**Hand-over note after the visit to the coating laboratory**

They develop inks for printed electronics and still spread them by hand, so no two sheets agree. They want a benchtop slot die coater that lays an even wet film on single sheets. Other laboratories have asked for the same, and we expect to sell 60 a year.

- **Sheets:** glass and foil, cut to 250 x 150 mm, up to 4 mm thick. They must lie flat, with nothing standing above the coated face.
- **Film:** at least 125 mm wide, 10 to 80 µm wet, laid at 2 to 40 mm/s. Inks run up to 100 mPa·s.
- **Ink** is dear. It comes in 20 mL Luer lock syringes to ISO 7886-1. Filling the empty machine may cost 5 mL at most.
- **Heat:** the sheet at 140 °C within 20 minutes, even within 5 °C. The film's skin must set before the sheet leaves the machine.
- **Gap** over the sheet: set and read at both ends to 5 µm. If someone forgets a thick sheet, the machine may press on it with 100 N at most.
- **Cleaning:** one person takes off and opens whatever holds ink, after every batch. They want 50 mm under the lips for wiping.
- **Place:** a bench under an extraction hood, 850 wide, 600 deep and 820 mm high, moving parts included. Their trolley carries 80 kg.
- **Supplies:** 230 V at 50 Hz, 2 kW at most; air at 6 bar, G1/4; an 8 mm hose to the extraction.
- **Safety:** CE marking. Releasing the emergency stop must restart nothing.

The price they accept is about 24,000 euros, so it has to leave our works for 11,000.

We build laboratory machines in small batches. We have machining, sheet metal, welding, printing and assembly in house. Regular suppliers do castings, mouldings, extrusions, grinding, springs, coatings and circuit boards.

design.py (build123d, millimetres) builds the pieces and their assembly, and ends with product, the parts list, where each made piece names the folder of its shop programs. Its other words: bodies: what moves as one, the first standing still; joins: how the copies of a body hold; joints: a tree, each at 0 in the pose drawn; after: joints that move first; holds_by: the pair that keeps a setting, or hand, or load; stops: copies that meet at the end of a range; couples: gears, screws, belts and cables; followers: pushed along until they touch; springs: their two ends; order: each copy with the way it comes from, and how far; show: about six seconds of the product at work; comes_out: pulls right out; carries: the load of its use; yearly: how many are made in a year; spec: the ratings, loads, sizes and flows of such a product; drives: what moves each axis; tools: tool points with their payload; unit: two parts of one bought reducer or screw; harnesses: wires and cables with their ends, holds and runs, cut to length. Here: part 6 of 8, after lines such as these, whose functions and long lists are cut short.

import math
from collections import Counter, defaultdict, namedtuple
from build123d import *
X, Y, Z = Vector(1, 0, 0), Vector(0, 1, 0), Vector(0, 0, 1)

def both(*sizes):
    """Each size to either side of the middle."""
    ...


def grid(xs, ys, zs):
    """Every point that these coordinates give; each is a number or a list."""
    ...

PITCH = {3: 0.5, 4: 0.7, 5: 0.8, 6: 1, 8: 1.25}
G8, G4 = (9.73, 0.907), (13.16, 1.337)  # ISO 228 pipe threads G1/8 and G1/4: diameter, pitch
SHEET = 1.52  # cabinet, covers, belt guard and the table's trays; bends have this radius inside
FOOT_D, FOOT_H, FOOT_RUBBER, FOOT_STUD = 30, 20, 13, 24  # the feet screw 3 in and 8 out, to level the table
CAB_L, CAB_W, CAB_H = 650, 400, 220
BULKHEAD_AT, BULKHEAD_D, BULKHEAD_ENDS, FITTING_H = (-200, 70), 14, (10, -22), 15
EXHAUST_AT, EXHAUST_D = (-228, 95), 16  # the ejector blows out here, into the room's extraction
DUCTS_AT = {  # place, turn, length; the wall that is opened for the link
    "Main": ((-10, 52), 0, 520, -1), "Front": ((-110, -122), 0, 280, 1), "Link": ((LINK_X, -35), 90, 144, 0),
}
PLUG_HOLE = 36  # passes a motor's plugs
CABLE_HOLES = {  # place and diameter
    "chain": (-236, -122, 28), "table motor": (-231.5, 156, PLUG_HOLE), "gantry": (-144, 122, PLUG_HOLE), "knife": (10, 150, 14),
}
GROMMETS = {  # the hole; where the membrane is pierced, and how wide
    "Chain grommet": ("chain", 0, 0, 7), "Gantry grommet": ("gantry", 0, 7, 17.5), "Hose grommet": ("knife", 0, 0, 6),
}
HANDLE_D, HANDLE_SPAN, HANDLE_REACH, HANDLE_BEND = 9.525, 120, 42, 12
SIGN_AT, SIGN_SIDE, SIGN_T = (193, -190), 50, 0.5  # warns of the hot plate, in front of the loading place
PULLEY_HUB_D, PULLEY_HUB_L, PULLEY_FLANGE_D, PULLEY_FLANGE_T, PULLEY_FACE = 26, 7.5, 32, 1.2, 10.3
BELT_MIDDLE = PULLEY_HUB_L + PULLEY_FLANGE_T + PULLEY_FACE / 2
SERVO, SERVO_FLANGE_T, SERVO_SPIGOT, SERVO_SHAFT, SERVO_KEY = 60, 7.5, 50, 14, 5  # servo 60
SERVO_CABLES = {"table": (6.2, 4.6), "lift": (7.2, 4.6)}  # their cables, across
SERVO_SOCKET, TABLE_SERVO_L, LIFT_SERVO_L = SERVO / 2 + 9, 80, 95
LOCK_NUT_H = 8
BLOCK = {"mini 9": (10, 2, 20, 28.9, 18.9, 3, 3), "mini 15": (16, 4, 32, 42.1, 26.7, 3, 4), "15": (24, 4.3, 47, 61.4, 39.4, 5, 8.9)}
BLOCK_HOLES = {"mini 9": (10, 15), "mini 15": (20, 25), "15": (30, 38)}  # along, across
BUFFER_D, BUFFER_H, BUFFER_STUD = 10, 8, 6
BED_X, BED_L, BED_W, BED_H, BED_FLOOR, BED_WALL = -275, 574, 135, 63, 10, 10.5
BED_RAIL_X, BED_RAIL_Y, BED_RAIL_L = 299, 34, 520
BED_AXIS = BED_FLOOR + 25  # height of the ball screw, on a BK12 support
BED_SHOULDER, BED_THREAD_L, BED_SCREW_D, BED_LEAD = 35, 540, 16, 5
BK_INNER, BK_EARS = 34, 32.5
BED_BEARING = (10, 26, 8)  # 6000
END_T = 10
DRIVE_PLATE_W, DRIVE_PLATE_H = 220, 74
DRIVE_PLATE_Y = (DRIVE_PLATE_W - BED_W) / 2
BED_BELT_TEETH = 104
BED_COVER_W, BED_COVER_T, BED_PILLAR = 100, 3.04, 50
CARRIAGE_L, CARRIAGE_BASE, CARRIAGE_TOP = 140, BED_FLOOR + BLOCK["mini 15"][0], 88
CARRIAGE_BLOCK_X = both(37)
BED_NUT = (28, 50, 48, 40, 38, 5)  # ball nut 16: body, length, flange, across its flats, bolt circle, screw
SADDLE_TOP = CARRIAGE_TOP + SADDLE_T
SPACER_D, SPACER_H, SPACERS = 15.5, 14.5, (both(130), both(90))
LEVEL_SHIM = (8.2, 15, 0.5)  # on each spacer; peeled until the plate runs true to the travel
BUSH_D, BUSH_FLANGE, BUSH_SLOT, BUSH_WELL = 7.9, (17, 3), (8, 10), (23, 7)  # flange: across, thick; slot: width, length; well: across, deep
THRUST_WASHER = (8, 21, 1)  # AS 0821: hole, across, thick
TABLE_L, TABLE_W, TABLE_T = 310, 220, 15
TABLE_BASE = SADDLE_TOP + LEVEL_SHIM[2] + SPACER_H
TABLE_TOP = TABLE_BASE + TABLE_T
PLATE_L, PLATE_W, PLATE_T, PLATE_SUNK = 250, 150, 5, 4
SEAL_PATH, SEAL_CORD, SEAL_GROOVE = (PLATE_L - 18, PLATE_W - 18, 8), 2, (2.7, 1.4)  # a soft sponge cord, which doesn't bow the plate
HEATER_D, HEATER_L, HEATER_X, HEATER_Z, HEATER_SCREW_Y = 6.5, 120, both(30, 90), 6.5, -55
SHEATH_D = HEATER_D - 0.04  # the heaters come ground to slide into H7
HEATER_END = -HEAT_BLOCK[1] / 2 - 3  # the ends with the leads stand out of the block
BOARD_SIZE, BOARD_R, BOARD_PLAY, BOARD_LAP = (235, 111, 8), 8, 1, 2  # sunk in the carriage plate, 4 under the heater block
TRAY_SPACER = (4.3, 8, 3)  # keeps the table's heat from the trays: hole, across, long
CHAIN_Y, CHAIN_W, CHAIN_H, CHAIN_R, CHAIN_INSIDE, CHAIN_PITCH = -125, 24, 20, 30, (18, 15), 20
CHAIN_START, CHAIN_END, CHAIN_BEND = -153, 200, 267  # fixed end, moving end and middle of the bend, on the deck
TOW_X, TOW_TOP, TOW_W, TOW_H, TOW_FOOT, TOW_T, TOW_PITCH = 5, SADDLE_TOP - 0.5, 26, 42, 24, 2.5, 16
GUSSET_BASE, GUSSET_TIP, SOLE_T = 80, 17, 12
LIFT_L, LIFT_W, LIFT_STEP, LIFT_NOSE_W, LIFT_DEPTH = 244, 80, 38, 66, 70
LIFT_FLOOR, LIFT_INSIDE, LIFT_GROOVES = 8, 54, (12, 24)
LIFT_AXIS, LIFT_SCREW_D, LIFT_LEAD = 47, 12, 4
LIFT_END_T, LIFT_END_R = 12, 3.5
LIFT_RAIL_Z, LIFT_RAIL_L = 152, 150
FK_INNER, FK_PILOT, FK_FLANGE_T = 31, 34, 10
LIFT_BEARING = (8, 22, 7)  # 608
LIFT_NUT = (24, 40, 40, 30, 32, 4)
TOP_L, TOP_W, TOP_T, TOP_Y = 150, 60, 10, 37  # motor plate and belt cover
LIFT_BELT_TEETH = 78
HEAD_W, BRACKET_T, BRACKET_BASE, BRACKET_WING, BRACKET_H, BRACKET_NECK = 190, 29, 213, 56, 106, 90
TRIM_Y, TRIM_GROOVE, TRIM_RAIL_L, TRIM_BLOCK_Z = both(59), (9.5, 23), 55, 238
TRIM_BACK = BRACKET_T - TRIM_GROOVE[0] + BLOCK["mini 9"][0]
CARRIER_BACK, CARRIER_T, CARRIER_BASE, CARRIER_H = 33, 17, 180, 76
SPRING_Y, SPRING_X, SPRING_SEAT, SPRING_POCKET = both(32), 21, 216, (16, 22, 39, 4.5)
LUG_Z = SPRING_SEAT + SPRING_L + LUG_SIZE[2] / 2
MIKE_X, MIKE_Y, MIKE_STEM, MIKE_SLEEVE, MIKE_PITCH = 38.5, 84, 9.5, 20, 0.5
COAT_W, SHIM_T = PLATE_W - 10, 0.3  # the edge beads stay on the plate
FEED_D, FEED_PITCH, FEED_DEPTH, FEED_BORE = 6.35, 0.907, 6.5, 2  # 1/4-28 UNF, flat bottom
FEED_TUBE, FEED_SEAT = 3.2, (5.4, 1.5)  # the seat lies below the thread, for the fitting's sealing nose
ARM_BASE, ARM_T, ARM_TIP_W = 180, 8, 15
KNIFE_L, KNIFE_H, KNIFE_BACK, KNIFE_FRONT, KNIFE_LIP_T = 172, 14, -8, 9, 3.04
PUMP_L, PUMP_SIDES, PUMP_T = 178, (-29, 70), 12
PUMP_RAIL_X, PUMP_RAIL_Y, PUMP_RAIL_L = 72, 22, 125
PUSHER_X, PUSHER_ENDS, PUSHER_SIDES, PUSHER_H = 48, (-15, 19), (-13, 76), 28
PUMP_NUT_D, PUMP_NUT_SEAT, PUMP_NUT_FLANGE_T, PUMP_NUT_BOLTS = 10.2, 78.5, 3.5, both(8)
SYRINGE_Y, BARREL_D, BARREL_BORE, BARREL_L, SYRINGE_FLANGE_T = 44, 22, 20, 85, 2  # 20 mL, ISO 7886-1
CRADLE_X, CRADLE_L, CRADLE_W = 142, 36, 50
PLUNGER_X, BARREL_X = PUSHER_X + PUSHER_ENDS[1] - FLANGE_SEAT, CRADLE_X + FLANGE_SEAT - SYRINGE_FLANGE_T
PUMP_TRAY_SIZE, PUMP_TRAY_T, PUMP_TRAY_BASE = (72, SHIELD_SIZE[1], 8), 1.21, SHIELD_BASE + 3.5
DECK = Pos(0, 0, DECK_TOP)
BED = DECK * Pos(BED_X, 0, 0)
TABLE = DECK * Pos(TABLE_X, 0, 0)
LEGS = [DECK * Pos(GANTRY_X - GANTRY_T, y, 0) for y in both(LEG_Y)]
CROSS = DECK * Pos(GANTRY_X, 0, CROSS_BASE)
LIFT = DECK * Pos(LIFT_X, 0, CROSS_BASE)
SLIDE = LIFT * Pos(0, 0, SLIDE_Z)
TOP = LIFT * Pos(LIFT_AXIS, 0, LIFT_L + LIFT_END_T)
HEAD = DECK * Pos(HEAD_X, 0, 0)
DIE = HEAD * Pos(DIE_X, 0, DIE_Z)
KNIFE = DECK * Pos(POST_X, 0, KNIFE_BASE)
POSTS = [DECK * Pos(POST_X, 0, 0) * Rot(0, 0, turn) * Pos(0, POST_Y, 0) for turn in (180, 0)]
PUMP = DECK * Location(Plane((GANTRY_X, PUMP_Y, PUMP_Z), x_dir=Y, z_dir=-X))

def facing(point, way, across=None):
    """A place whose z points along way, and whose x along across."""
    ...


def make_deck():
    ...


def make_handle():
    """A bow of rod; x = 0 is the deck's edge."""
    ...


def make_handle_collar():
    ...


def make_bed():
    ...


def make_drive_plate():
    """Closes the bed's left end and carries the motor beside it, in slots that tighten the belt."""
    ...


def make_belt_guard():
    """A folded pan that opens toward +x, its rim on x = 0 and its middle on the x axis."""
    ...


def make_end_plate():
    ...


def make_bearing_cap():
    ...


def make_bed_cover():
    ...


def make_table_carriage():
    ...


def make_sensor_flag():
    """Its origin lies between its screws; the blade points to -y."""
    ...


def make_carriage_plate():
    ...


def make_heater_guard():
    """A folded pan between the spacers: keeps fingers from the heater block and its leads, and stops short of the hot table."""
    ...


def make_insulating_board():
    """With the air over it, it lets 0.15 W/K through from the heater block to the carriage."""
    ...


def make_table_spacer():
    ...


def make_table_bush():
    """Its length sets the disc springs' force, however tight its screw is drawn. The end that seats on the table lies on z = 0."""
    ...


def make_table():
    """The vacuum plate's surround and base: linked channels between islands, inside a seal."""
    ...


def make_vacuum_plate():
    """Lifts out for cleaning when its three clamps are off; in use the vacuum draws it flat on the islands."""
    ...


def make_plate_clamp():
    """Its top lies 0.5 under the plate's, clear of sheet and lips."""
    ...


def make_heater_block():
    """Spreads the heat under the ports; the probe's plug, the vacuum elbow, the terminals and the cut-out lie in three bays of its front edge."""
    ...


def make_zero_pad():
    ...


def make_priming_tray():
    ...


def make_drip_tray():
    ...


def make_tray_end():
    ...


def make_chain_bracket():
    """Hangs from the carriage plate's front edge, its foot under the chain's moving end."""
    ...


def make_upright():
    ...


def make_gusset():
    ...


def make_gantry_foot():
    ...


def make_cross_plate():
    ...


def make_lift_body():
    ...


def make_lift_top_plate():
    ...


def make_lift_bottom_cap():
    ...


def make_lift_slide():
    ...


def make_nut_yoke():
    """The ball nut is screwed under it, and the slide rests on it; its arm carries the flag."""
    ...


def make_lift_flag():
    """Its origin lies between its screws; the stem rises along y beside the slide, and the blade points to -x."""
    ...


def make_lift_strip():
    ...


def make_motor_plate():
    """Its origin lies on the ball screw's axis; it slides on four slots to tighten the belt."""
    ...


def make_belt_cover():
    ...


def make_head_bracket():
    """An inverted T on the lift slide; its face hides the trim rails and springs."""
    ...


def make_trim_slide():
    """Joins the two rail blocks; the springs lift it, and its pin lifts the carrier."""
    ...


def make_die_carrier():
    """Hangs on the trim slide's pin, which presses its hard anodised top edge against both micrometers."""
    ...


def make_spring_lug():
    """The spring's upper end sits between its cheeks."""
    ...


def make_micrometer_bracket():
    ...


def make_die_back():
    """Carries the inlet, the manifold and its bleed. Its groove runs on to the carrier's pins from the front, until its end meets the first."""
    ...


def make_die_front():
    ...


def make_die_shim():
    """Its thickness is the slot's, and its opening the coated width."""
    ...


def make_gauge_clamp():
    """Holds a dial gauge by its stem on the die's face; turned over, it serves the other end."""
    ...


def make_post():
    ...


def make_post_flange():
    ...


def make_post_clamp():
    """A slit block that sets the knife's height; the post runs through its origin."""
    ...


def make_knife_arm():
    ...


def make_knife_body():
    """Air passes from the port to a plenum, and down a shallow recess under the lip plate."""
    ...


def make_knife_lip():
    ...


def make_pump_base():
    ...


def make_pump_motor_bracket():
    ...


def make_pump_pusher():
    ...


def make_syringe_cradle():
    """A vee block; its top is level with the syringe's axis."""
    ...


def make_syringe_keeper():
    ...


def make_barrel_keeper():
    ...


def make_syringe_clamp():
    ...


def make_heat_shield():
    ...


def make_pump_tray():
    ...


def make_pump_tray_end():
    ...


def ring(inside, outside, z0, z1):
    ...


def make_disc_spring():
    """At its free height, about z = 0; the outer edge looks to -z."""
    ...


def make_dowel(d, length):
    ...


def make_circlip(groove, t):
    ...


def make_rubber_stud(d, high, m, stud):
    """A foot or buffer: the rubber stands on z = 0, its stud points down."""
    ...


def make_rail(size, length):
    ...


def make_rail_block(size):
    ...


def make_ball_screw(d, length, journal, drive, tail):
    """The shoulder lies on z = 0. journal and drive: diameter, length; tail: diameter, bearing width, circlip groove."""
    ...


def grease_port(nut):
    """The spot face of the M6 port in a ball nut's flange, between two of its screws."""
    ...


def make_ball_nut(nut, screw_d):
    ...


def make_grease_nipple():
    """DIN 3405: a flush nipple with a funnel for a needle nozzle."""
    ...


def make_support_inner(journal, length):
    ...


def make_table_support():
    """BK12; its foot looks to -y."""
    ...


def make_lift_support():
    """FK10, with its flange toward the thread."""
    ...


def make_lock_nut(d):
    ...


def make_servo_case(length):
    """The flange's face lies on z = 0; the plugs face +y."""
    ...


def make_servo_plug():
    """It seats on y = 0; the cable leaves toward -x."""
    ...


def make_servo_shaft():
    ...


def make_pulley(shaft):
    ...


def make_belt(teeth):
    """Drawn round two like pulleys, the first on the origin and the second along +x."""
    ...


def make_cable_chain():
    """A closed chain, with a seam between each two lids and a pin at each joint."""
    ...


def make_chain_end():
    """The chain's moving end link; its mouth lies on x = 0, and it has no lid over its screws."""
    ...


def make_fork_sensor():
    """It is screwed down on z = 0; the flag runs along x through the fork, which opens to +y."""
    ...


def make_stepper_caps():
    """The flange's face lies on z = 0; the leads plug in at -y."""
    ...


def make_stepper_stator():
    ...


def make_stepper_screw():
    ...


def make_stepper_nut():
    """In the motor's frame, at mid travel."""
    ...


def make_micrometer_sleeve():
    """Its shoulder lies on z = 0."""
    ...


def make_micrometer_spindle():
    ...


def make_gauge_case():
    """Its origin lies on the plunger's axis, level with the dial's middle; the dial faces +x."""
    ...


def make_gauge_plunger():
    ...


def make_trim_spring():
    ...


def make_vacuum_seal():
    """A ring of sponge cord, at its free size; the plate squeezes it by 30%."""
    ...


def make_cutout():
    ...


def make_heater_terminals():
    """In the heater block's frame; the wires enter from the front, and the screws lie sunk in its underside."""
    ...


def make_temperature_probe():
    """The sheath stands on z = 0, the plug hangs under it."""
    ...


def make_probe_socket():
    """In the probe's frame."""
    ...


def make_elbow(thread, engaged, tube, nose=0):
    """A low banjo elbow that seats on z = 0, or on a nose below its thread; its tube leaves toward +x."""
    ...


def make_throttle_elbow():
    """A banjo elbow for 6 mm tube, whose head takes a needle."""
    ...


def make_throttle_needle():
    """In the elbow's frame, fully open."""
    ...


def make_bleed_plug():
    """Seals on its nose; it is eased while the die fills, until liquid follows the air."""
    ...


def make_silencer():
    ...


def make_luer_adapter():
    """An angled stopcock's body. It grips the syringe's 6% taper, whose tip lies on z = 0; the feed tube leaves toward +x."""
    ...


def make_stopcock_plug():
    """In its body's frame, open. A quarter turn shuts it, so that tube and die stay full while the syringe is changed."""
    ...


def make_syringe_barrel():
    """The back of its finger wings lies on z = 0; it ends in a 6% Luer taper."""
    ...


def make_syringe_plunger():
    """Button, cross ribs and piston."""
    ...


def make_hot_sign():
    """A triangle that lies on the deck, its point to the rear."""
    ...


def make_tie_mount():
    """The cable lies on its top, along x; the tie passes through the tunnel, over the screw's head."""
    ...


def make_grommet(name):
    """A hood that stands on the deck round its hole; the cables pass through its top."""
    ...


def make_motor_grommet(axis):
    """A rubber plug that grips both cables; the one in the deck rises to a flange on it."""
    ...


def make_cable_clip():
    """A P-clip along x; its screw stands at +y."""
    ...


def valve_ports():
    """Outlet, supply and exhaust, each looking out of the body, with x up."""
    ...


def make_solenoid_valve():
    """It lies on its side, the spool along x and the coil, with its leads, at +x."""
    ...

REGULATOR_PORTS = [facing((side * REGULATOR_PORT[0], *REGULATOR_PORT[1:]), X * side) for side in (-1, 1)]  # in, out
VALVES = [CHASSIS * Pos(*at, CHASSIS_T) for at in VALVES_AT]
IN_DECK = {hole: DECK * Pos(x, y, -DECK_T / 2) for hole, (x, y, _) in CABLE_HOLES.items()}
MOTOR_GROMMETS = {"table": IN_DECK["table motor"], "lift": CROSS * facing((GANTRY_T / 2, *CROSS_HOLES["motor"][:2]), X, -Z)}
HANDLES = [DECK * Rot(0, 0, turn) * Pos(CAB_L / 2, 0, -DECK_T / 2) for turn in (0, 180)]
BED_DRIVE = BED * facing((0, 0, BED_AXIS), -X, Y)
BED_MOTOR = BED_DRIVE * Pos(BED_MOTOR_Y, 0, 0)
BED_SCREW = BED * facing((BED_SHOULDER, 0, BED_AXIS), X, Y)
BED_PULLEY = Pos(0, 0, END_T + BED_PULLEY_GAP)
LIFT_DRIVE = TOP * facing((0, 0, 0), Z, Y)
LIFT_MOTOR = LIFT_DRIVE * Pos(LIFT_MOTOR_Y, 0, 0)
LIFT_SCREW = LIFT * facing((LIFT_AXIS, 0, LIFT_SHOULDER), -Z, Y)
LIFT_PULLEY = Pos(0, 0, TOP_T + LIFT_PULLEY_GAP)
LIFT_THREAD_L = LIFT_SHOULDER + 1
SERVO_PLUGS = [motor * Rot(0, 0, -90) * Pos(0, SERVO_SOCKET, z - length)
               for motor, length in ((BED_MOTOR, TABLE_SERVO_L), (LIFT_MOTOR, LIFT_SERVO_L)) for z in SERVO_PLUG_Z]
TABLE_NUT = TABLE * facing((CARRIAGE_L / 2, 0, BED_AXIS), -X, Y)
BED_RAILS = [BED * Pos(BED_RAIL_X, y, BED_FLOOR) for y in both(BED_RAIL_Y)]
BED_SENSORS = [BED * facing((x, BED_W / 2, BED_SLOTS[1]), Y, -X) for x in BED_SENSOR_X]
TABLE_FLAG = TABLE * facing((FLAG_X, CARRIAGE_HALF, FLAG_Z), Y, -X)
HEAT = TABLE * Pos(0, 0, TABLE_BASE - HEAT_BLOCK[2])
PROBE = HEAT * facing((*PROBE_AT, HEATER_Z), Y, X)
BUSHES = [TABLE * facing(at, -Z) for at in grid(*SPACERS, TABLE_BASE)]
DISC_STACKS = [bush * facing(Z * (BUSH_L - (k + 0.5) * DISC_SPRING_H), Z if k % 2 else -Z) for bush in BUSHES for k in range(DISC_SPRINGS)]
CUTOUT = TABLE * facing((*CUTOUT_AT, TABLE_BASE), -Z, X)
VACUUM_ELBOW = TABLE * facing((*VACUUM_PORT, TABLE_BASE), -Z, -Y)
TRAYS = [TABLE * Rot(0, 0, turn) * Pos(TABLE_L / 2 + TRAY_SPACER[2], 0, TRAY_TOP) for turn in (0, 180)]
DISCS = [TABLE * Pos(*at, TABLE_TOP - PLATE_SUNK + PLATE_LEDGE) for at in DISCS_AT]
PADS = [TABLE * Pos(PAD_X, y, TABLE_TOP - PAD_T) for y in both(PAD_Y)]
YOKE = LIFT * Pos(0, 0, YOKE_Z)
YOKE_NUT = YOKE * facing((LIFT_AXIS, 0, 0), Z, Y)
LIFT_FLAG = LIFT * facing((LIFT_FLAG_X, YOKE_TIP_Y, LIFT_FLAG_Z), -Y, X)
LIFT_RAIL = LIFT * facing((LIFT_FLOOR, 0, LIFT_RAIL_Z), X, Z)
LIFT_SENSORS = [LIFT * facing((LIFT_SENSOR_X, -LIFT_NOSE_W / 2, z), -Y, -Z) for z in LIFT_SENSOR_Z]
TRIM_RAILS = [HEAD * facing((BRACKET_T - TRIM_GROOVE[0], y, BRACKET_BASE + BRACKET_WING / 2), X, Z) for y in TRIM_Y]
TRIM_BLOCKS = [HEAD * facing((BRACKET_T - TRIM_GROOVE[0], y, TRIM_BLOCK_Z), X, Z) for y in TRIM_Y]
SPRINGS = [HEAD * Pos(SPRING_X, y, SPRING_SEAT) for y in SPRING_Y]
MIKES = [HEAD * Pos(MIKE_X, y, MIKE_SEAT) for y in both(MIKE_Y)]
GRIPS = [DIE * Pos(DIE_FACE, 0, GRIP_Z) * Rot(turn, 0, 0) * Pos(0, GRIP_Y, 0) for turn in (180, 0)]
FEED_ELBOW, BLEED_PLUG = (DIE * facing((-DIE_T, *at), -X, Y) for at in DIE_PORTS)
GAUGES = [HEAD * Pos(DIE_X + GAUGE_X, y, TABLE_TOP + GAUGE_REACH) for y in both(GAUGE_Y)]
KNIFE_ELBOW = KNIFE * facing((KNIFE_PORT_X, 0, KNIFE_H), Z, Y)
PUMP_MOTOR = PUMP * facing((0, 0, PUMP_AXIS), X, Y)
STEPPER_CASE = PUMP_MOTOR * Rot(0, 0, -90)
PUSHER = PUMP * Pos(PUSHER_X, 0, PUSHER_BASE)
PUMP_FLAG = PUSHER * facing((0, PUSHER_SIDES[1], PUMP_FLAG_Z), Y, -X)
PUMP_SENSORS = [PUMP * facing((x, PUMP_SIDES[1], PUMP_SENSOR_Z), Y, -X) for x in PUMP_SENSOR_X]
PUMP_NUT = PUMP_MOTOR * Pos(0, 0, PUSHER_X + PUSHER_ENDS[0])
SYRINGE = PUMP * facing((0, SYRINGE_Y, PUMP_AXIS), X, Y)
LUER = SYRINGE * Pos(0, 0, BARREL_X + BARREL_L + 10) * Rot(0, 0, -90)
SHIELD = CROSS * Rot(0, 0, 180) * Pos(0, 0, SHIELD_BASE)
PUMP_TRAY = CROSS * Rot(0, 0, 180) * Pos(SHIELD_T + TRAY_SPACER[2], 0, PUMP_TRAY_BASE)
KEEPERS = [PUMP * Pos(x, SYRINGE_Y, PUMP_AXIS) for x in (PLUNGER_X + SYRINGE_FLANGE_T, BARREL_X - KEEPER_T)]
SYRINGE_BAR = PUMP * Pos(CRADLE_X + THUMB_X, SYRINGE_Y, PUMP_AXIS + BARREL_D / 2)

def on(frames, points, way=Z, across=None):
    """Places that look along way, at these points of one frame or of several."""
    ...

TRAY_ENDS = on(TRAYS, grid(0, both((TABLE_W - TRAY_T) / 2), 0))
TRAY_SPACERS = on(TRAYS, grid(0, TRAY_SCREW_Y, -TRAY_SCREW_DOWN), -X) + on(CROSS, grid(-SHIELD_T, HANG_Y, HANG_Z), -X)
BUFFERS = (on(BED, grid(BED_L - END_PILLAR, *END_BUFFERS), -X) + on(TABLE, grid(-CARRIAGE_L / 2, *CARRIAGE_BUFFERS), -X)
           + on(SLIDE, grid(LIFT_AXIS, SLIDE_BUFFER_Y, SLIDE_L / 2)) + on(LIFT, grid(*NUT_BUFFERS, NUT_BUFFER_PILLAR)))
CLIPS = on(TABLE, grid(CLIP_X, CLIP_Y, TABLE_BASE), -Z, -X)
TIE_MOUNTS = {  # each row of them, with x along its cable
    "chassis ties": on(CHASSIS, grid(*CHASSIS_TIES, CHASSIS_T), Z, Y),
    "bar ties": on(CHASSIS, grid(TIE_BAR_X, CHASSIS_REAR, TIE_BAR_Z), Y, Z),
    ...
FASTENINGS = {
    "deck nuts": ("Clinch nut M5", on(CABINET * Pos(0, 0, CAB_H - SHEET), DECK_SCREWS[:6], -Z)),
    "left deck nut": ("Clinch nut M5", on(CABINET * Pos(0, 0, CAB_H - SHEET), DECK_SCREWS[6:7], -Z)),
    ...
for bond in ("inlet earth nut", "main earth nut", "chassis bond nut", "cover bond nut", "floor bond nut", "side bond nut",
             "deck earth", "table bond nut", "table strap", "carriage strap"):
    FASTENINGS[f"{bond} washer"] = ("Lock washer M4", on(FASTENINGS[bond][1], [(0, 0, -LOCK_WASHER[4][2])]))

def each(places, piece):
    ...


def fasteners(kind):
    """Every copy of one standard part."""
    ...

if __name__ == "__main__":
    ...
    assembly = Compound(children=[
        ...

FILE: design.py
        *each(VALVES, make_solenoid_valve()),  # Solenoid valve
        *each([valve * port for valve in VALVES for port in valve_ports()[:2]], make_elbow(G8[0], 6, 6)),  # Valve elbow
        *each([valve * valve_ports()[2] for valve in VALVES], make_silencer()),  # Silencer

        DECK * make_deck(),  # Deck-1
        *each(HANDLES, make_handle()),  # Handle
        *each(on(HANDLES, grid(0, both(HANDLE_SPAN / 2), 0), X), make_handle_collar()),  # Handle collar
        DECK * Pos(*SIGN_AT, 0) * make_hot_sign(),  # Hot surface sign-1

        BED * make_bed(),  # Bed-1
        BED * make_drive_plate(),  # Drive plate-1
        BED * Pos(-END_T, DRIVE_PLATE_Y, DRIVE_PLATE_H / 2) * make_belt_guard(),  # Belt guard-1
        BED * Pos(BED_L, 0, 0) * make_end_plate(),  # End plate-1
        BED * Pos(BED_L + END_T, 0, BED_AXIS) * make_bearing_cap(),  # Bearing cap-1
        BED * Pos(0, 0, BED_FLOOR + BED_PILLAR) * make_bed_cover(),  # Bed cover-1
        *each(BED_RAILS, make_rail("mini 15", BED_RAIL_L)),  # Table rail
        *each(on(TABLE, grid(CARRIAGE_BLOCK_X, both(BED_RAIL_Y), BED_FLOOR)), make_rail_block("mini 15")),  # Table block
        TABLE * Pos(0, 0, BED_AXIS) * make_table_carriage(),  # Table carriage-1
        BED_SCREW * make_ball_screw(BED_SCREW_D, BED_THREAD_L, (12, 43), (10, 24), (10, 8, 1.1)),  # Table ball screw-1
        TABLE_NUT * make_ball_nut(BED_NUT, BED_SCREW_D),  # Table ball nut-1
        *each([TABLE_NUT * grease_port(BED_NUT), YOKE_NUT * grease_port(LIFT_NUT)], make_grease_nipple()),  # Grease nipple
        BED_SCREW * make_table_support(),  # Table support-1
        BED_SCREW * make_support_inner(12, BK_INNER),  # Table support inner-1
        BED_SCREW * Pos(0, 0, -BK_INNER - LOCK_NUT_H) * make_lock_nut(12),  # Table lock nut-1
        BED_SCREW * Pos(0, 0, BED_THREAD_L) * ring(BED_BEARING[0], 15.1, 0, BED_BEARING[2]),  # Table bearing inner-1
        BED_SCREW * Pos(0, 0, BED_THREAD_L) * ring(15.3, BED_BEARING[1], 0, BED_BEARING[2]),  # Table bearing outer-1
        BED_SCREW * Pos(0, 0, BED_THREAD_L + BED_BEARING[2]) * make_circlip(9.6, 1),  # Table circlip-1
        BED_MOTOR * Rot(0, 0, -90) * make_servo_case(TABLE_SERVO_L),  # Table motor case-1
        BED_MOTOR * Rot(0, 0, -90) * make_servo_shaft(),  # Table motor shaft-1
        BED_DRIVE * BED_PULLEY * make_pulley(10),  # Table screw pulley-1
        *each([BED_MOTOR * BED_PULLEY, LIFT_MOTOR * LIFT_PULLEY], make_pulley(SERVO_SHAFT)),  # Motor pulley
        BED_DRIVE * BED_PULLEY * Pos(0, 0, BELT_MIDDLE) * make_belt(BED_BELT_TEETH),  # Table belt-1
        *each(BUFFERS, make_rubber_stud(BUFFER_D, BUFFER_H, 4, BUFFER_STUD)),  # Buffer
        *each(BED_SENSORS + LIFT_SENSORS + PUMP_SENSORS, make_fork_sensor()),  # Fork sensor
        *each([TABLE_FLAG, PUMP_FLAG], make_sensor_flag()),  # Sensor flag
        DECK * Pos(CHAIN_BEND, CHAIN_Y, 0) * make_cable_chain(),  # Cable chain-1
        DECK * Pos(CHAIN_END, CHAIN_Y, 2 * CHAIN_R) * make_chain_end(),  # Chain end-1

        TABLE * Pos(0, 0, CARRIAGE_TOP) * make_carriage_plate(),  # Carriage plate-1
        TABLE * Pos(TOW_X, -TABLE_W / 2, TOW_TOP) * make_chain_bracket(),  # Chain bracket-1
        TABLE * Pos(0, 0, SADDLE_TOP) * make_heater_guard(),  # Heater guard-1
        TABLE * Pos(0, 0, SADDLE_TOP - BOARD_SIZE[2]) * make_insulating_board(),  # Insulating board-1
        *each(BUSHES, ring(*LEVEL_SHIM[:2], 0, LEVEL_SHIM[2])),  # Levelling shim
        *each(on(TABLE, grid(*SPACERS, SADDLE_TOP)), make_table_spacer()),  # Table spacer
        *each(BUSHES, make_table_bush()),  # Table bush
        *each(on(TABLE, grid(*SPACERS, CARRIAGE_TOP + BUSH_WELL[1]), -Z), ring(*THRUST_WASHER[:2], 0, THRUST_WASHER[2])),  # Thrust washer
        *each(DISC_STACKS, make_disc_spring()),  # Disc spring
        TABLE * Pos(0, 0, TABLE_BASE) * make_table(),  # Table-1
        TABLE * Pos(0, 0, TABLE_TOP - PLATE_SUNK - SEAL_GROOVE[1]) * make_vacuum_seal(),  # Vacuum seal-1
        TABLE * Pos(0, 0, TABLE_TOP - PLATE_SUNK) * make_vacuum_plate(),  # Vacuum plate-1
        *each(DISCS, make_plate_clamp()),  # Plate clamp
        *each(PADS, make_zero_pad()),  # Zero pad
        HEAT * make_heater_block(),  # Heater block-1
        *each(on(HEAT, grid(HEATER_X, HEATER_END, HEATER_Z), Y), make_dowel(SHEATH_D, HEATER_L)),  # Cartridge heater
        PROBE * make_temperature_probe(),  # Temperature probe-1
        PROBE * make_probe_socket(),  # Probe socket-1
        HEAT * make_heater_terminals(),  # Heater terminal block-1
        CUTOUT * make_cutout(),  # Thermal cutout-1
        VACUUM_ELBOW * make_elbow(5, 4, 4),  # Vacuum elbow-1
        TRAYS[0] * make_priming_tray(),  # Priming tray-1
        TRAYS[1] * make_drip_tray(),  # Drip tray-1
        *each(TRAY_ENDS, make_tray_end()),  # Tray end
        *each(TRAY_SPACERS, ring(*TRAY_SPACER[:2], 0, TRAY_SPACER[2])),  # Tray spacer

        *each(LEGS, make_gantry_foot()),  # Gantry foot
        *each(on(LEGS, [(0, 0, SOLE_T)]), make_gusset()),  # Gusset
        *each(LEGS, make_upright()),  # Upright
        CROSS * make_cross_plate(),  # Cross plate-1

        LIFT * make_lift_body(),  # Lift body-1
        LIFT * Pos(0, 0, LIFT_L) * make_lift_top_plate(),  # Lift top plate-1
        LIFT * Pos(0, 0, -LIFT_END_T) * make_lift_bottom_cap(),  # Lift bottom cap-1
        LIFT * Pos(LIFT_DEPTH - SHEET, 0, LIFT_L / 2) * make_lift_strip(),  # Lift strip-1
        TOP * make_motor_plate(),  # Motor plate-1
        TOP * Pos(0, 0, TOP_T) * make_belt_cover(),  # Belt cover-1
        LIFT_RAIL * make_rail("15", LIFT_RAIL_L),  # Lift rail-1
        SLIDE * facing((LIFT_FLOOR, 0, 0), X, Z) * make_rail_block("15"),  # Lift block-1
        SLIDE * make_lift_slide(),  # Lift slide-1
        YOKE * make_nut_yoke(),  # Nut yoke-1
        LIFT_FLAG * make_lift_flag(),  # Lift flag-1
        LIFT_SCREW * make_ball_screw(LIFT_SCREW_D, LIFT_THREAD_L, (10, 40), (8, 20), (8, 7, 0.9)),  # Lift ball screw-1
        YOKE_NUT * make_ball_nut(LIFT_NUT, LIFT_SCREW_D),  # Lift ball nut-1
        LIFT_SCREW * make_lift_support(),  # Lift support-1
        LIFT_SCREW * make_support_inner(10, FK_INNER),  # Lift support inner-1
        LIFT_SCREW * Pos(0, 0, -FK_INNER - LOCK_NUT_H) * make_lock_nut(10),  # Lift lock nut-1
        LIFT_SCREW * Pos(0, 0, LIFT_THREAD_L) * ring(LIFT_BEARING[0], 12.5, 0, LIFT_BEARING[2]),  # Lift bearing inner-1
        LIFT_SCREW * Pos(0, 0, LIFT_THREAD_L) * ring(12.7, LIFT_BEARING[1], 0, LIFT_BEARING[2]),  # Lift bearing outer-1
        LIFT_SCREW * Pos(0, 0, LIFT_THREAD_L + LIFT_BEARING[2]) * make_circlip(7.6, 0.8),  # Lift circlip-1
        LIFT_MOTOR * Rot(0, 0, -90) * make_servo_case(LIFT_SERVO_L),  # Lift motor case-1
        LIFT_MOTOR * Rot(0, 0, -90) * make_servo_shaft(),  # Lift motor shaft-1
        LIFT_DRIVE * LIFT_PULLEY * make_pulley(8),  # Lift screw pulley-1
        LIFT_DRIVE * LIFT_PULLEY * Pos(0, 0, BELT_MIDDLE) * make_belt(LIFT_BELT_TEETH),  # Lift belt-1

        HEAD * Pos(0, 0, BRACKET_BASE) * make_head_bracket(),  # Head bracket-1
        *each(TRIM_RAILS, make_rail("mini 9", TRIM_RAIL_L)),  # Trim rail
        *each(TRIM_BLOCKS, make_rail_block("mini 9")),  # Trim block
        *each(SPRINGS, make_trim_spring()),  # Trim spring
        *each(on(HEAD, grid(TRIM_BACK, SPRING_Y, LUG_Z)), make_spring_lug()),  # Spring lug
        HEAD * Pos(TRIM_BACK, 0, TRIM_BLOCK_Z) * make_trim_slide(),  # Trim slide-1
        HEAD * Pos(CARRIER_BACK, 0, CARRIER_BASE) * make_die_carrier(),  # Die carrier-1
        *each(on(HEAD, grid(0, both(MIKE_Y), BRACKET_BASE + BRACKET_WING)), make_micrometer_bracket()),  # Micrometer bracket
        *each(MIKES, make_micrometer_sleeve()),  # Micrometer sleeve
        *each(MIKES, make_micrometer_spindle()),  # Micrometer spindle

        DIE * make_die_back(),  # Die back-1
        DIE * make_die_shim(),  # Die shim-1
        DIE * Pos(SHIM_T, 0, 0) * make_die_front(),  # Die front-1
        FEED_ELBOW * make_elbow(FEED_D, FEED_DEPTH, FEED_TUBE, FEED_SEAT[1]),  # Feed elbow-1
        BLEED_PLUG * make_bleed_plug(),  # Bleed plug-1
        *each(GRIPS, make_gauge_clamp()),  # Gauge clamp
        *each(GAUGES, make_gauge_case()),  # Gauge case
        *each(GAUGES, make_gauge_plunger()),  # Gauge plunger

        *each(POSTS, make_post_flange()),  # Post flange
        *each(POSTS, make_post()),  # Post
        *each(on(POSTS, [(0, 0, ARM_BASE)]), make_post_clamp()),  # Post clamp
        *each(on(POSTS, [(0, 0, ARM_BASE)]), make_knife_arm()),  # Knife arm
        KNIFE * make_knife_body(),  # Knife body-1
        KNIFE * Pos(KNIFE_BACK, 0, 0) * make_knife_lip(),  # Knife lip-1
        KNIFE_ELBOW * make_throttle_elbow(),  # Knife fitting-1
        KNIFE_ELBOW * make_throttle_needle(),  # Knife needle-1

        PUMP * make_pump_base(),  # Pump base-1
        PUMP * Pos(0, 0, PUMP_T) * make_pump_motor_bracket(),  # Pump motor bracket-1
        PUMP * Pos(PUMP_RAIL_X, PUMP_RAIL_Y, PUMP_T) * make_rail("mini 15", PUMP_RAIL_L),  # Pump rail-1
        PUMP * Pos(PUSHER_X, PUMP_RAIL_Y, PUMP_T) * make_rail_block("mini 15"),  # Pump block-1
        PUSHER * make_pump_pusher(),  # Pump pusher-1
        STEPPER_CASE * make_stepper_caps(),  # Pump motor case-1
        PUMP_MOTOR * make_stepper_stator(),  # Pump motor stator-1
        PUMP_MOTOR * make_stepper_screw(),  # Pump lead screw-1
        PUMP_NUT * Pos(0, 0, PUMP_NUT_SEAT) * Rot(180, 0, 0) * make_stepper_nut(),  # Pump nut-1
        PUMP * Pos(CRADLE_X, SYRINGE_Y, PUMP_T) * make_syringe_cradle(),  # Syringe cradle-1
        KEEPERS[0] * make_syringe_keeper(),  # Syringe keeper-1
        KEEPERS[1] * make_barrel_keeper(),  # Barrel keeper-1
        SYRINGE_BAR * make_syringe_clamp(),  # Syringe clamp-1
        SYRINGE * Pos(0, 0, BARREL_X) * make_syringe_barrel(),  # Syringe barrel-1
        SYRINGE * Pos(0, 0, PLUNGER_X) * make_syringe_plunger(),  # Syringe plunger-1
        LUER * make_luer_adapter(),  # Luer adapter-1
        LUER * make_stopcock_plug(),  # Stopcock plug-1
        PUMP_TRAY * make_pump_tray(),  # Pump tray-1
        *each(on(PUMP_TRAY, grid(0, both((PUMP_TRAY_SIZE[1] - PUMP_TRAY_T) / 2), PUMP_TRAY_SIZE[2])), make_pump_tray_end()),  # Pump tray end
        SHIELD * make_heat_shield(),  # Heat shield-1

        *each(SERVO_PLUGS, make_servo_plug()),  # Servo plug
        *each(sum(TIE_MOUNTS.values(), []), make_tie_mount()),  # Tie mount
        *each(CLIPS, make_cable_clip()),  # Cable clip
        IN_DECK["chain"] * make_grommet("Chain grommet"),  # Chain grommet-1
        MOTOR_GROMMETS["table"] * make_motor_grommet("table"),  # Table motor grommet-1
        MOTOR_GROMMETS["lift"] * make_motor_grommet("lift"),  # Lift motor grommet-1
        IN_DECK["gantry"] * make_grommet("Gantry grommet"),  # Gantry grommet-1
        IN_DECK["knife"] * make_grommet("Hose grommet"),  # Hose grommet-1

        *fasteners("Button screw M3x5"),  # Button screw M3x5
        *fasteners("Button screw M3x6"),  # Button screw M3x6
        *fasteners("Button screw M3x8"),  # Button screw M3x8
        *fasteners("Button screw M3x12"),  # Button screw M3x12
        *fasteners("Button screw M4x8"),  # Button screw M4x8
        *fasteners("Button screw M4x35"),  # Button screw M4x35
        *fasteners("Cap screw M3x8"),  # Cap screw M3x8
        *fasteners("Cap screw M3x10"),  # Cap screw M3x10
        *fasteners("Cap screw M3x12"),  # Cap screw M3x12
        *fasteners("Cap screw M3x20"),  # Cap screw M3x20
        *fasteners("Cap screw M3x25"),  # Cap screw M3x25
        *fasteners("Cap screw M4x10"),  # Cap screw M4x10
        *fasteners("Cap screw M4x12"),  # Cap screw M4x12
        *fasteners("Cap screw M4x16"),  # Cap screw M4x16
        *fasteners("Cap screw M4x20"),  # Cap screw M4x20
        *fasteners("Cap screw M4x25"),  # Cap screw M4x25
        *fasteners("Cap screw M5x12"),  # Cap screw M5x12
        *fasteners("Cap screw M5x16"),  # Cap screw M5x16
        *fasteners("Cap screw M5x20"),  # Cap screw M5x20
        *fasteners("Cap screw M5x25"),  # Cap screw M5x25
        *fasteners("Cap screw M5x30"),  # Cap screw M5x30
        *fasteners("Cap screw M6x20"),  # Cap screw M6x20
        *fasteners("Cap screw M6x40"),  # Cap screw M6x40
        *fasteners("Clinch nut M3"),  # Clinch nut M3
        *fasteners("Clinch nut M4"),  # Clinch nut M4
        *fasteners("Clinch nut M5"),  # Clinch nut M5
        *fasteners("Clinch nut M8"),  # Clinch nut M8
        *fasteners("Countersunk screw M3x10"),  # Countersunk screw M3x10
        *fasteners("Countersunk screw M4x10"),  # Countersunk screw M4x10
        *fasteners("Countersunk screw M4x25"),  # Countersunk screw M4x25
        *fasteners("Countersunk screw M5x35"),  # Countersunk screw M5x35
        *fasteners("Dowel 6x20"),  # Dowel 6x20
        *fasteners("Hexagon bolt M4x8"),  # Hexagon bolt M4x8
        *fasteners("Hexagon bolt M4x10"),  # Hexagon bolt M4x10
        *fasteners("Hexagon bolt M4x12"),  # Hexagon bolt M4x12
        *fasteners("Nut M3"),  # Nut M3
        *fasteners("Nut M4"),  # Nut M4
        *fasteners("Nut M5"),  # Nut M5
        *fasteners("Thin nut M8"),  # Thin nut M8
        *fasteners("Pillar M4x15"),  # Pillar M4x15
        *fasteners("Pillar M4x30"),  # Pillar M4x30
        *fasteners("Pillar M4x50"),  # Pillar M4x50
        *fasteners("Pillar M4x70"),  # Pillar M4x70
        *fasteners("Set screw M3x3"),  # Set screw M3x3
        *fasteners("Set screw M4x5"),  # Set screw M4x5
        *fasteners("Set screw M4x25"),  # Set screw M4x25
        *fasteners("Shoulder screw M4x6"),  # Shoulder screw M4x6
        *fasteners("Shoulder screw M4x30"),  # Shoulder screw M4x30
        *fasteners("Square nut M3"),  # Square nut M3
        *fasteners("Standoff M3x8"),  # Standoff M3x8
        *fasteners("Standoff M4x10"),  # Standoff M4x10
        *fasteners("Stud M4x16"),  # Stud M4x16
        *fasteners("Thumb screw M4x25"),  # Thumb screw M4x25
        *fasteners("Thumb screw M4x40"),  # Thumb screw M4x40
        *fasteners("Washer M4"),  # Washer M4
        *fasteners("Lock washer M4"),  # Lock washer M4
        *fasteners("Washer M5"),  # Washer M5
    ])


# ---------------------------------------------------------------- the product


def made(material, finish, **more):
    return {"material": material, "finish": finish, **more}


def bought(name, material, finish, grams, *threads, **more):
    return {"bought": name, "material": material, "finish": finish, "grams": grams, **({"threads": list(threads)} if threads else {}), **more}


def male(d, pitch, z0, z1):
    return {"male": True, "d": d, "pitch": pitch, "from": [0, 0, z0], "to": [0, 0, z1]}


def female(d, pitch, z0, z1, x=0, y=0):
    return {"male": False, "d": d, "pitch": pitch, "from": [x, y, z0], "to": [x, y, z1]}


def port_thread(port, thread, depth):
    return {"male": False, "d": thread[0], "pitch": thread[1], "from": spot(port), "to": spot(port, z=-depth)}


def block_threads(size):
    (high, *_, m, deep), (along, across) = BLOCK[size], BLOCK_HOLES[size]
    return [female(m, PITCH[m], high, high - deep, x, y) for x in both(along / 2) for y in both(across / 2)]


def pulley(shaft):
    thread = {"male": False, "d": 4, "pitch": PITCH[4], "from": [shaft / 2, 0, PULLEY_HUB_L / 2], "to": [PULLEY_HUB_D / 2, 0, PULLEY_HUB_L / 2]}
    return bought(f"timing pulley HTD 3M, 30 teeth, 9 mm belt, bore {shaft}", "aluminium 6061", "aluminium", 26, thread)


def copies(name, count, first=1):
    return [f"{name}-{k}" for k in range(first, first + count)]


def name_fastenings():
    """The names of each fastening's copies."""
    used, names = Counter(), {}
    for job, (kind, places) in FASTENINGS.items():
        names[job] = copies(kind, len(places), used[kind] + 1)
        used[kind] += len(places)
    return names


FASTENED = name_fastenings()


def of(*jobs):
    return [name for job in jobs for name in FASTENED[job]]


def spot(place, x=0, y=0, z=0):
    return [round(v, 4) for v in (place * Pos(x, y, z)).position]


def outward(place):
    return [round(v, 6) + 0 for v in place.z_axis.direction]


def put(names, way=None, travel=None):
    step = {"put": [names] if isinstance(names, str) else names}
    return {**step, "from": list(way), "travel": travel} if way is not None else step


def lead(names, *moves):
    """A step whose way in has several moves, given from its place outward."""
    return {**put(names), "path": [list(move) for move in moves]}


def fix(*jobs, travel=None):
    """The steps that put in these fastenings, each along its own axis."""
    steps = []
    for job in jobs:
        kind, places = FASTENINGS[job]
        length = int(kind.rpartition("x")[2]) if "x" in kind else 12
        for way in dict.fromkeys(tuple(outward(place)) for place in places):
            names = [name for name, place in zip(FASTENED[job], places) if tuple(outward(place)) == way]
            steps.append(put(names, way, travel or length + 2))
    return steps


def reach_in(names, places, travel):
    """Steps for what is lowered into the open cabinet, carried over, and put on against each place's z."""
    steps = []
    for name, place in zip(names, places):
        off = Vector(outward(place)) * travel
        x, y, _ = place.position + off
        steps.append(lead(name, off, (-x / 2, -y / 2, 0), Z * (CAB_H + 40)))
    return steps


def fix_inside(job, travel):
    return reach_in(of(job), FASTENINGS[job][1], travel)


def mounts(*jobs):
    """The names of the tie mounts in these rows."""
    rows = [job for job, places in TIE_MOUNTS.items() for _ in places]
    return [f"Tie mount-{k}" for k, job in enumerate(rows, 1) if job in jobs]


def fix_mounts(*jobs):
    return [step for job in jobs for step in (put(mounts(job), outward(TIE_MOUNTS[job][0]), 10), *fix(job))]


def aside(name, *steps):
    return {"group": name, "steps": list(steps)}


def belted(belt, *pulleys):
    """Both pulleys are laid in the slack belt first, and go on their shafts with it: it never climbs a flange."""
    return aside(belt.partition("-")[0].lower(), put(list(pulleys)), {"put": [belt], "in_place": "wound"})


PLATE_ALLOY, PROFILE_ALLOY, STAINLESS = "aluminium 6061-T6", "aluminium 6063-T6", "stainless steel 304"
CABINET_GREY, CREAM, PALE_BLUE, SILVER, BLACK = "#b6b9c8 paint", "#f2eed6 anodised", "#b4d2dc anodised", "#b4b6c2 anodised", "#16161a anodised"
MADE = {
    "Cabinet shell": made("steel DC01", CABINET_GREY),
    "Left side": made("steel DC01", CABINET_GREY),
    "Right side": made("steel DC01", CABINET_GREY),
    "Rear cover": made("steel DC01", CABINET_GREY),
    "Chassis": made("galvanised steel DX51D", "zinc steel"),
    "Pump board": made("FR4", "green plastic"),
    "Deck": made(PLATE_ALLOY, CREAM),
    "Handle": made(STAINLESS, "stainless steel"),
    "Handle collar": made(STAINLESS, "stainless steel"),
    "Bed": made(PROFILE_ALLOY, "#a8a8ac anodised"),
    "Drive plate": made(PLATE_ALLOY, SILVER),
    "Belt guard": made("steel DC01", CABINET_GREY),
    "End plate": made(PLATE_ALLOY, SILVER),
    "Bearing cap": made(PLATE_ALLOY, "#4a1414 anodised"),
    "Bed cover": made("aluminium 5052-H32", "#f4f4f4 anodised"),
    "Table carriage": made(PLATE_ALLOY, SILVER),
    "Sensor flag": made(STAINLESS, "stainless steel"),
    "Carriage plate": made(PLATE_ALLOY, CREAM),
    "Chain bracket": made(PLATE_ALLOY, "#a8a8ac anodised"),
    "Heater guard": made(STAINLESS, "stainless steel"),
    "Insulating board": made("ceramic fibre board", "white ceramic"),
    "Table spacer": made("PEEK", "#8a6a3c plastic"),
    "Table": made(PLATE_ALLOY, "#ecc8cc anodised"),
    "Vacuum plate": made(PLATE_ALLOY, "#f6f6f8 anodised"),
    "Zero pad": made(PLATE_ALLOY, "#ecc8cc anodised"),
    "Heater block": made(PLATE_ALLOY, "aluminium"),
    "Priming tray": made(STAINLESS, "stainless steel"),
    "Drip tray": made(STAINLESS, "stainless steel"),
    "Tray end": made(STAINLESS, "stainless steel"),
    "Gantry foot": made(PLATE_ALLOY, CREAM),
    "Gusset": made(PLATE_ALLOY, "#b0b088 anodised"),
    "Upright": made(PLATE_ALLOY, "#8cb490 anodised"),
    "Cross plate": made(PLATE_ALLOY, "#c4808e anodised"),
    "Lift body": made(PROFILE_ALLOY, "#9496a8 anodised"),
    "Lift top plate": made(PLATE_ALLOY, SILVER),
    "Lift bottom cap": made(PLATE_ALLOY, BLACK),
    "Lift strip": made(STAINLESS, "stainless steel"),
    "Motor plate": made(PLATE_ALLOY, SILVER),
    "Belt cover": made("PA12", "black plastic"),
    "Lift slide": made(PLATE_ALLOY, BLACK),
    "Head bracket": made(PLATE_ALLOY, "#ccc468 anodised"),
    "Spring lug": made(PLATE_ALLOY, "aluminium"),
    "Trim slide": made("stainless steel 303", "stainless steel"),
    "Die carrier": made(PLATE_ALLOY, "#9cbccc anodised"),
    "Micrometer bracket": made(PLATE_ALLOY, "#e8e8e8 anodised"),
    "Die back": made("stainless steel 17-4PH", "#50248c pvd"),
    "Die shim": made(STAINLESS, "stainless steel"),
    "Die front": made("stainless steel 17-4PH", "#0c6410 pvd"),
    "Gauge clamp": made(PLATE_ALLOY, "#55555c anodised"),
    "Post flange": made("stainless steel 303", "stainless steel"),
    "Post": made("stainless steel 303", "stainless steel"),
    "Post clamp": made(PLATE_ALLOY, "#d8d8dc anodised"),
    "Knife arm": made(PLATE_ALLOY, PALE_BLUE),
    "Knife body": made(PLATE_ALLOY, "#e4d0b8 anodised"),
    "Knife lip": made(PLATE_ALLOY, "#e4d0b8 anodised"),
    "Pump base": made(PLATE_ALLOY, SILVER),
    "Pump motor bracket": made(PLATE_ALLOY, SILVER),
    "Pump pusher": made(PLATE_ALLOY, SILVER),
    "Syringe cradle": made(PLATE_ALLOY, SILVER),
    "Syringe keeper": made(STAINLESS, "stainless steel"),
    "Syringe clamp": made(PLATE_ALLOY, SILVER),
    "Barrel keeper": made(STAINLESS, "stainless steel"),
    "Pump tray": made(STAINLESS, "stainless steel"),
    "Plate clamp": made("stainless steel 303", "stainless steel"),
    "Side cover": made("steel DC01", CABINET_GREY),
    "Table bush": made("stainless steel 303", "stainless steel"),
    "Nut yoke": made(PLATE_ALLOY, BLACK),
    "Lift flag": made(STAINLESS, "stainless steel"),
    "Pump tray end": made(STAINLESS, "stainless steel"),
    "Heat shield": made(STAINLESS, "stainless steel"),
}

PANEL = "touch panel 7 inch, cut-out 192 x 138, 24 V 6 W"
BUTTON = "industrial push button 22 mm, momentary, low bezel, 1 NO and 1 NC"
EMERGENCY = "emergency stop button 22 mm, 38 mm head, twist release, 2 NC"
INLET_UNIT = "IEC appliance inlet with switch and fuse, C14, 10 A, screwed"
UNION = "bulkhead push-in union, 6 mm tube, M14 x 1, 10 bar"
EXHAUST_UNION = "bulkhead push-in union, 8 mm tube, M16 x 1, 10 bar"
TRAP_UNIT = "vacuum filter with 20 mL catch bowl, panel mounting, three ports for 4 mm tube"
CHAIN_UNIT = "drag chain 15 x 18 inside, closed, R 30, travel 350"
TABLE_GUIDE = "profile rail and carriage miniature 15, standard, 520 long, 4.61 kN"
LIFT_GUIDE = "profile rail and carriage 15, flanged, 150 long, 11.4 kN"
TRIM_GUIDE = "profile rail and carriage miniature 9, standard, 55 long, 1.86 kN"
PUMP_GUIDE = "profile rail and carriage miniature 15, standard, 125 long, 4.61 kN"
TABLE_BALL_SCREW = "ball screw and nut 16 x 5, thread 540 long, 13.5 kN"
LIFT_BALL_SCREW = "ball screw and nut 12 x 4, thread 233 long, 8.8 kN"
BK12 = "fixed screw support BK12, block 60 x 43, axis 25 high"
FK10 = "fixed screw support FK10, flange 52, pilot 34"
TABLE_SERVO = "AC servo motor 60 flange, 0.2 kW, 3000 rpm"
LIFT_SERVO = "AC servo motor 60 flange, 0.2 kW, 3000 rpm, brake"
STEPPER_UNIT = "lead screw stepper motor 17 x 40, Tr8 x 2, 150 long"
MICROMETER = "micrometer head 0 to 10 mm, stem 9.5, 0.5 mm a turn"
DIAL = "dial gauge 0 to 10 mm, 0.002 mm, stem 8"
THROTTLE = "banjo elbow with needle throttle M5, 6 mm tube, 10 bar"
SYRINGE_UNIT = "syringe 20 mL, Luer lock"
STOPCOCK = "angled stopcock, female Luer lock to 3.2 mm tube, 10 bar"
BOUGHT = {
    "Rubber foot": bought("rubber foot with stud 30 x 13, M8 x 24, 39 kg", "rubber", "black rubber", 25, male(8, 1.25, 0, -FOOT_STUD)),
    "Keyhole stud": bought("self-clinching keyhole stud, flush, for two sheets of 1.5", "stainless steel 303", "stainless steel", 0.5),
    "Touch panel": bought(PANEL, "pc-abs v0", "#484848 plastic", 700),
    "Touch glass": bought(PANEL, "glass", "#84cc7a plastic", 50),
    "Panel clamp": bought("mounting clip for a touch panel, M4", "pa6", "black plastic", 2, female(4, PITCH[4], -10, -22, 5)),
    "Button barrel": bought(BUTTON, "pa66", "#14501c plastic", 12, male(22, 1.5, -1, -14)),
    "Button cap": bought(BUTTON, "pc", "#12a41a plastic", 2.5),
    "Button nut": bought(BUTTON, "pa66", "grey plastic", 3, female(22, 1.5, -SHEET, -SHEET - 5)),
    "Button contacts": bought(BUTTON, "pa66", "grey plastic", 28),
    "Stop disc": bought("emergency stop legend disc 60 mm, for a 22 mm button", "pvc", "#c8ac28 plastic", 3),
    "Stop body": bought(EMERGENCY, "pa6", "black plastic", 14, male(22, 1.5, -1, -14)),
    "Stop head": bought(EMERGENCY, "pa6", "#c00c10 plastic", 14),
    "Stop nut": bought(EMERGENCY, "pa6", "grey plastic", 3, female(22, 1.5, -SHEET, -SHEET - 5)),
    "Stop contacts": bought(EMERGENCY, "pa6", "grey plastic", 28),
    "Fan": bought("axial fan 80 x 80 x 25, 24 V 2 W, 64 m3/h", "pbt", "black plastic", 74),
    "Mains inlet": bought(INLET_UNIT, "pa6", "black plastic", 28),
    "Mains rocker": bought(INLET_UNIT, "pc", "red plastic", 1.5),
    "Filter regulator": bought("air filter regulator G1/4 with gauge and bracket, 10 bar", "aluminium", "grey paint", 260,
                               *[port_thread(port, G4, 12.5) for port in REGULATOR_PORTS]),
    "Regulator fitting": bought("short push-in fitting G1/4, 6 mm tube, 10 bar", "brass", "nickel", 16, male(*G4, 0, -8)),
    "Bulkhead union": bought(UNION, "brass", "nickel", 28, male(BULKHEAD_D, 1, 0, -18)),
    "Bulkhead nut": bought(UNION, "brass", "nickel", 3, female(BULKHEAD_D, 1, -SHEET, -SHEET - 4)),
    "Exhaust union": bought(EXHAUST_UNION, "brass", "nickel", 34, male(EXHAUST_D, 1, 0, -18)),
    "Exhaust nut": bought(EXHAUST_UNION, "brass", "nickel", 4, female(EXHAUST_D, 1, -SHEET, -SHEET - 4)),
    "Vacuum trap": bought(TRAP_UNIT, "aluminium", "aluminium", 65),
    "Trap bowl": bought(TRAP_UNIT, "glass", "clear", 20),
    "Device rail": bought("top-hat rail EN 60715 35 x 7.5, 260 long", "steel", "zinc steel", 85),
    "Power supply": bought("compact rail power supply 24 V 4.2 A 100 W, 55 x 90 x 84", "pc v0", "light grey plastic", 340),
    "Controller": bought("compact motion controller with two Ethernet ports, 14 inputs, 10 transistor outputs, 24 V", "pc v0", "light grey plastic", 415),
    "Analogue module": bought("thermocouple and analogue extension for the controller, 24 V", "pc v0", "light grey plastic", 220),
    "Safety relay": bought("two-channel safety switching unit, 3 NO, monitored manual reset, 24 V", "pc v0", "yellow plastic", 190),
    "Breaker": bought("circuit breaker 2-pole C10 400 V", "PA6-GF30 V0", "light grey plastic", 136),
    "Contactor": bought("contactor 3-pole 9 A, coil 24 V DC with diode", "PA6-GF30 V0", "light grey plastic", 130),
    "Heater fuse": bought("rail fuse terminal with link 5 x 20, F 5 A 250 V", "PA6-GF30 V0", "black plastic", 15),
    "Terminal": bought("rail terminal 2.5 mm2 24 A, four clamps", "PA6-GF30 V0", "light grey plastic", 10),
    "Terminal bridge": bought("plug-in bridge for rail terminals, 2-way, pitch 5.2", "copper", "red plastic", 1.3),
    "Sensor block": bought("sensor wiring module for a 35 mm rail, 8 ways, three tiers, fuse 1 A", "pa66", "#3c7c48 plastic", 75),
    "Supply block": bought("potential distributor for a 35 mm rail, 2 x 18 ways, 24 V", "pa66", "#3c7c48 plastic", 90),
    "End stop": bought("end stop for a 35 mm rail, 6 wide, snap-on", "pa66", "grey plastic", 5),
    **{f"{name} duct": bought(f"slotted wiring duct 25 x 40, {duct[2]} long", "pvc", "grey plastic", round(0.18 * duct[2])) for name, duct in DUCTS_AT.items()},
    **{f"{name} duct lid": bought(f"wiring duct lid 25, {duct[2]} long", "pvc", "grey plastic", round(0.07 * duct[2])) for name, duct in DUCTS_AT.items()},
    "Tie mount": bought("screw-on saddle for cable ties 4.8 wide, M4", "pa66", "white plastic", 1.2),
    **{name: bought(f"push-in membrane grommet, split, for a {CABLE_HOLES[hole][2]} mm bore", "rubber EPDM", "black rubber", round(CABLE_HOLES[hole][2] / 14, 1))
       for name, (hole, *_) in GROMMETS.items()},
    **{f"{axis.title()} motor grommet": bought(f"push-in cable grommet, split, for a {PLUG_HOLE} mm bore, cables {power} and {encoder}", "rubber EPDM", "black rubber", 7)
       for axis, (power, encoder) in SERVO_CABLES.items()},
    "Cable clip": bought("P-clip 4 mm, M3", STAINLESS, "stainless steel", 1),
    "Servo plug": bought("angled plug for a 60 flange servo, latching", "pbt", "black plastic", 6),
    "Air manifold": bought("push-in manifold, three ports for 6 mm tube, 10 bar", "pbt", "black plastic", 20),
    "Mains filter": bought("mains filter 250 V 10 A", "steel", "zinc steel", 180),
    "Heater relay": bought("solid state relay 10 A, 24 to 380 V AC, control 3 to 32 V DC", "pbt", "white plastic", 103),
    "Ejector": bought("vacuum ejector with ported exhaust, nozzle 1.0, 6 bar, -0.85 bar", "pbt", "black plastic", 40),
    "Vacuum switch": bought("vacuum switch -1 to 0 bar with display, PNP 24 V, with panel flange", "pbt", "light grey plastic", 45),
    "Servo drive": bought("servo drive 0.4 kW, 230 V, 2.8 A, 40 x 168 x 170", "pc-abs v0", "dark grey plastic", 1000),
    "Solenoid valve": bought("solenoid air valve 3/2 with leads, G1/8, 24 V 3 W, closed at rest", "aluminium", "aluminium", 106,
                             *[port_thread(port, G8, 8.5) for port in valve_ports()]),
    "Valve elbow": bought("banjo elbow G1/8, 6 mm tube, 10 bar", "brass", "nickel", 16, male(*G8, 0, -6)),
    "Silencer": bought("sintered exhaust silencer G1/8", "bronze", "bronze", 7, male(*G8, 0, -6)),
    "Hot surface sign": bought("warning sign hot surface, ISO 7010 W017, side 50, self-adhesive", "aluminium", "#f0c000 paint", 1.5),
    "Table rail": bought(TABLE_GUIDE, "bearing steel", "ground steel", 551),
    "Table block": bought(TABLE_GUIDE, "bearing steel", "ground steel", 59, *block_threads("mini 15")),
    "Table ball screw": bought(TABLE_BALL_SCREW, "bearing steel", "bright steel", 840, male(BED_SCREW_D, BED_LEAD, 0, BED_THREAD_L), male(12, 1, -43, -31)),
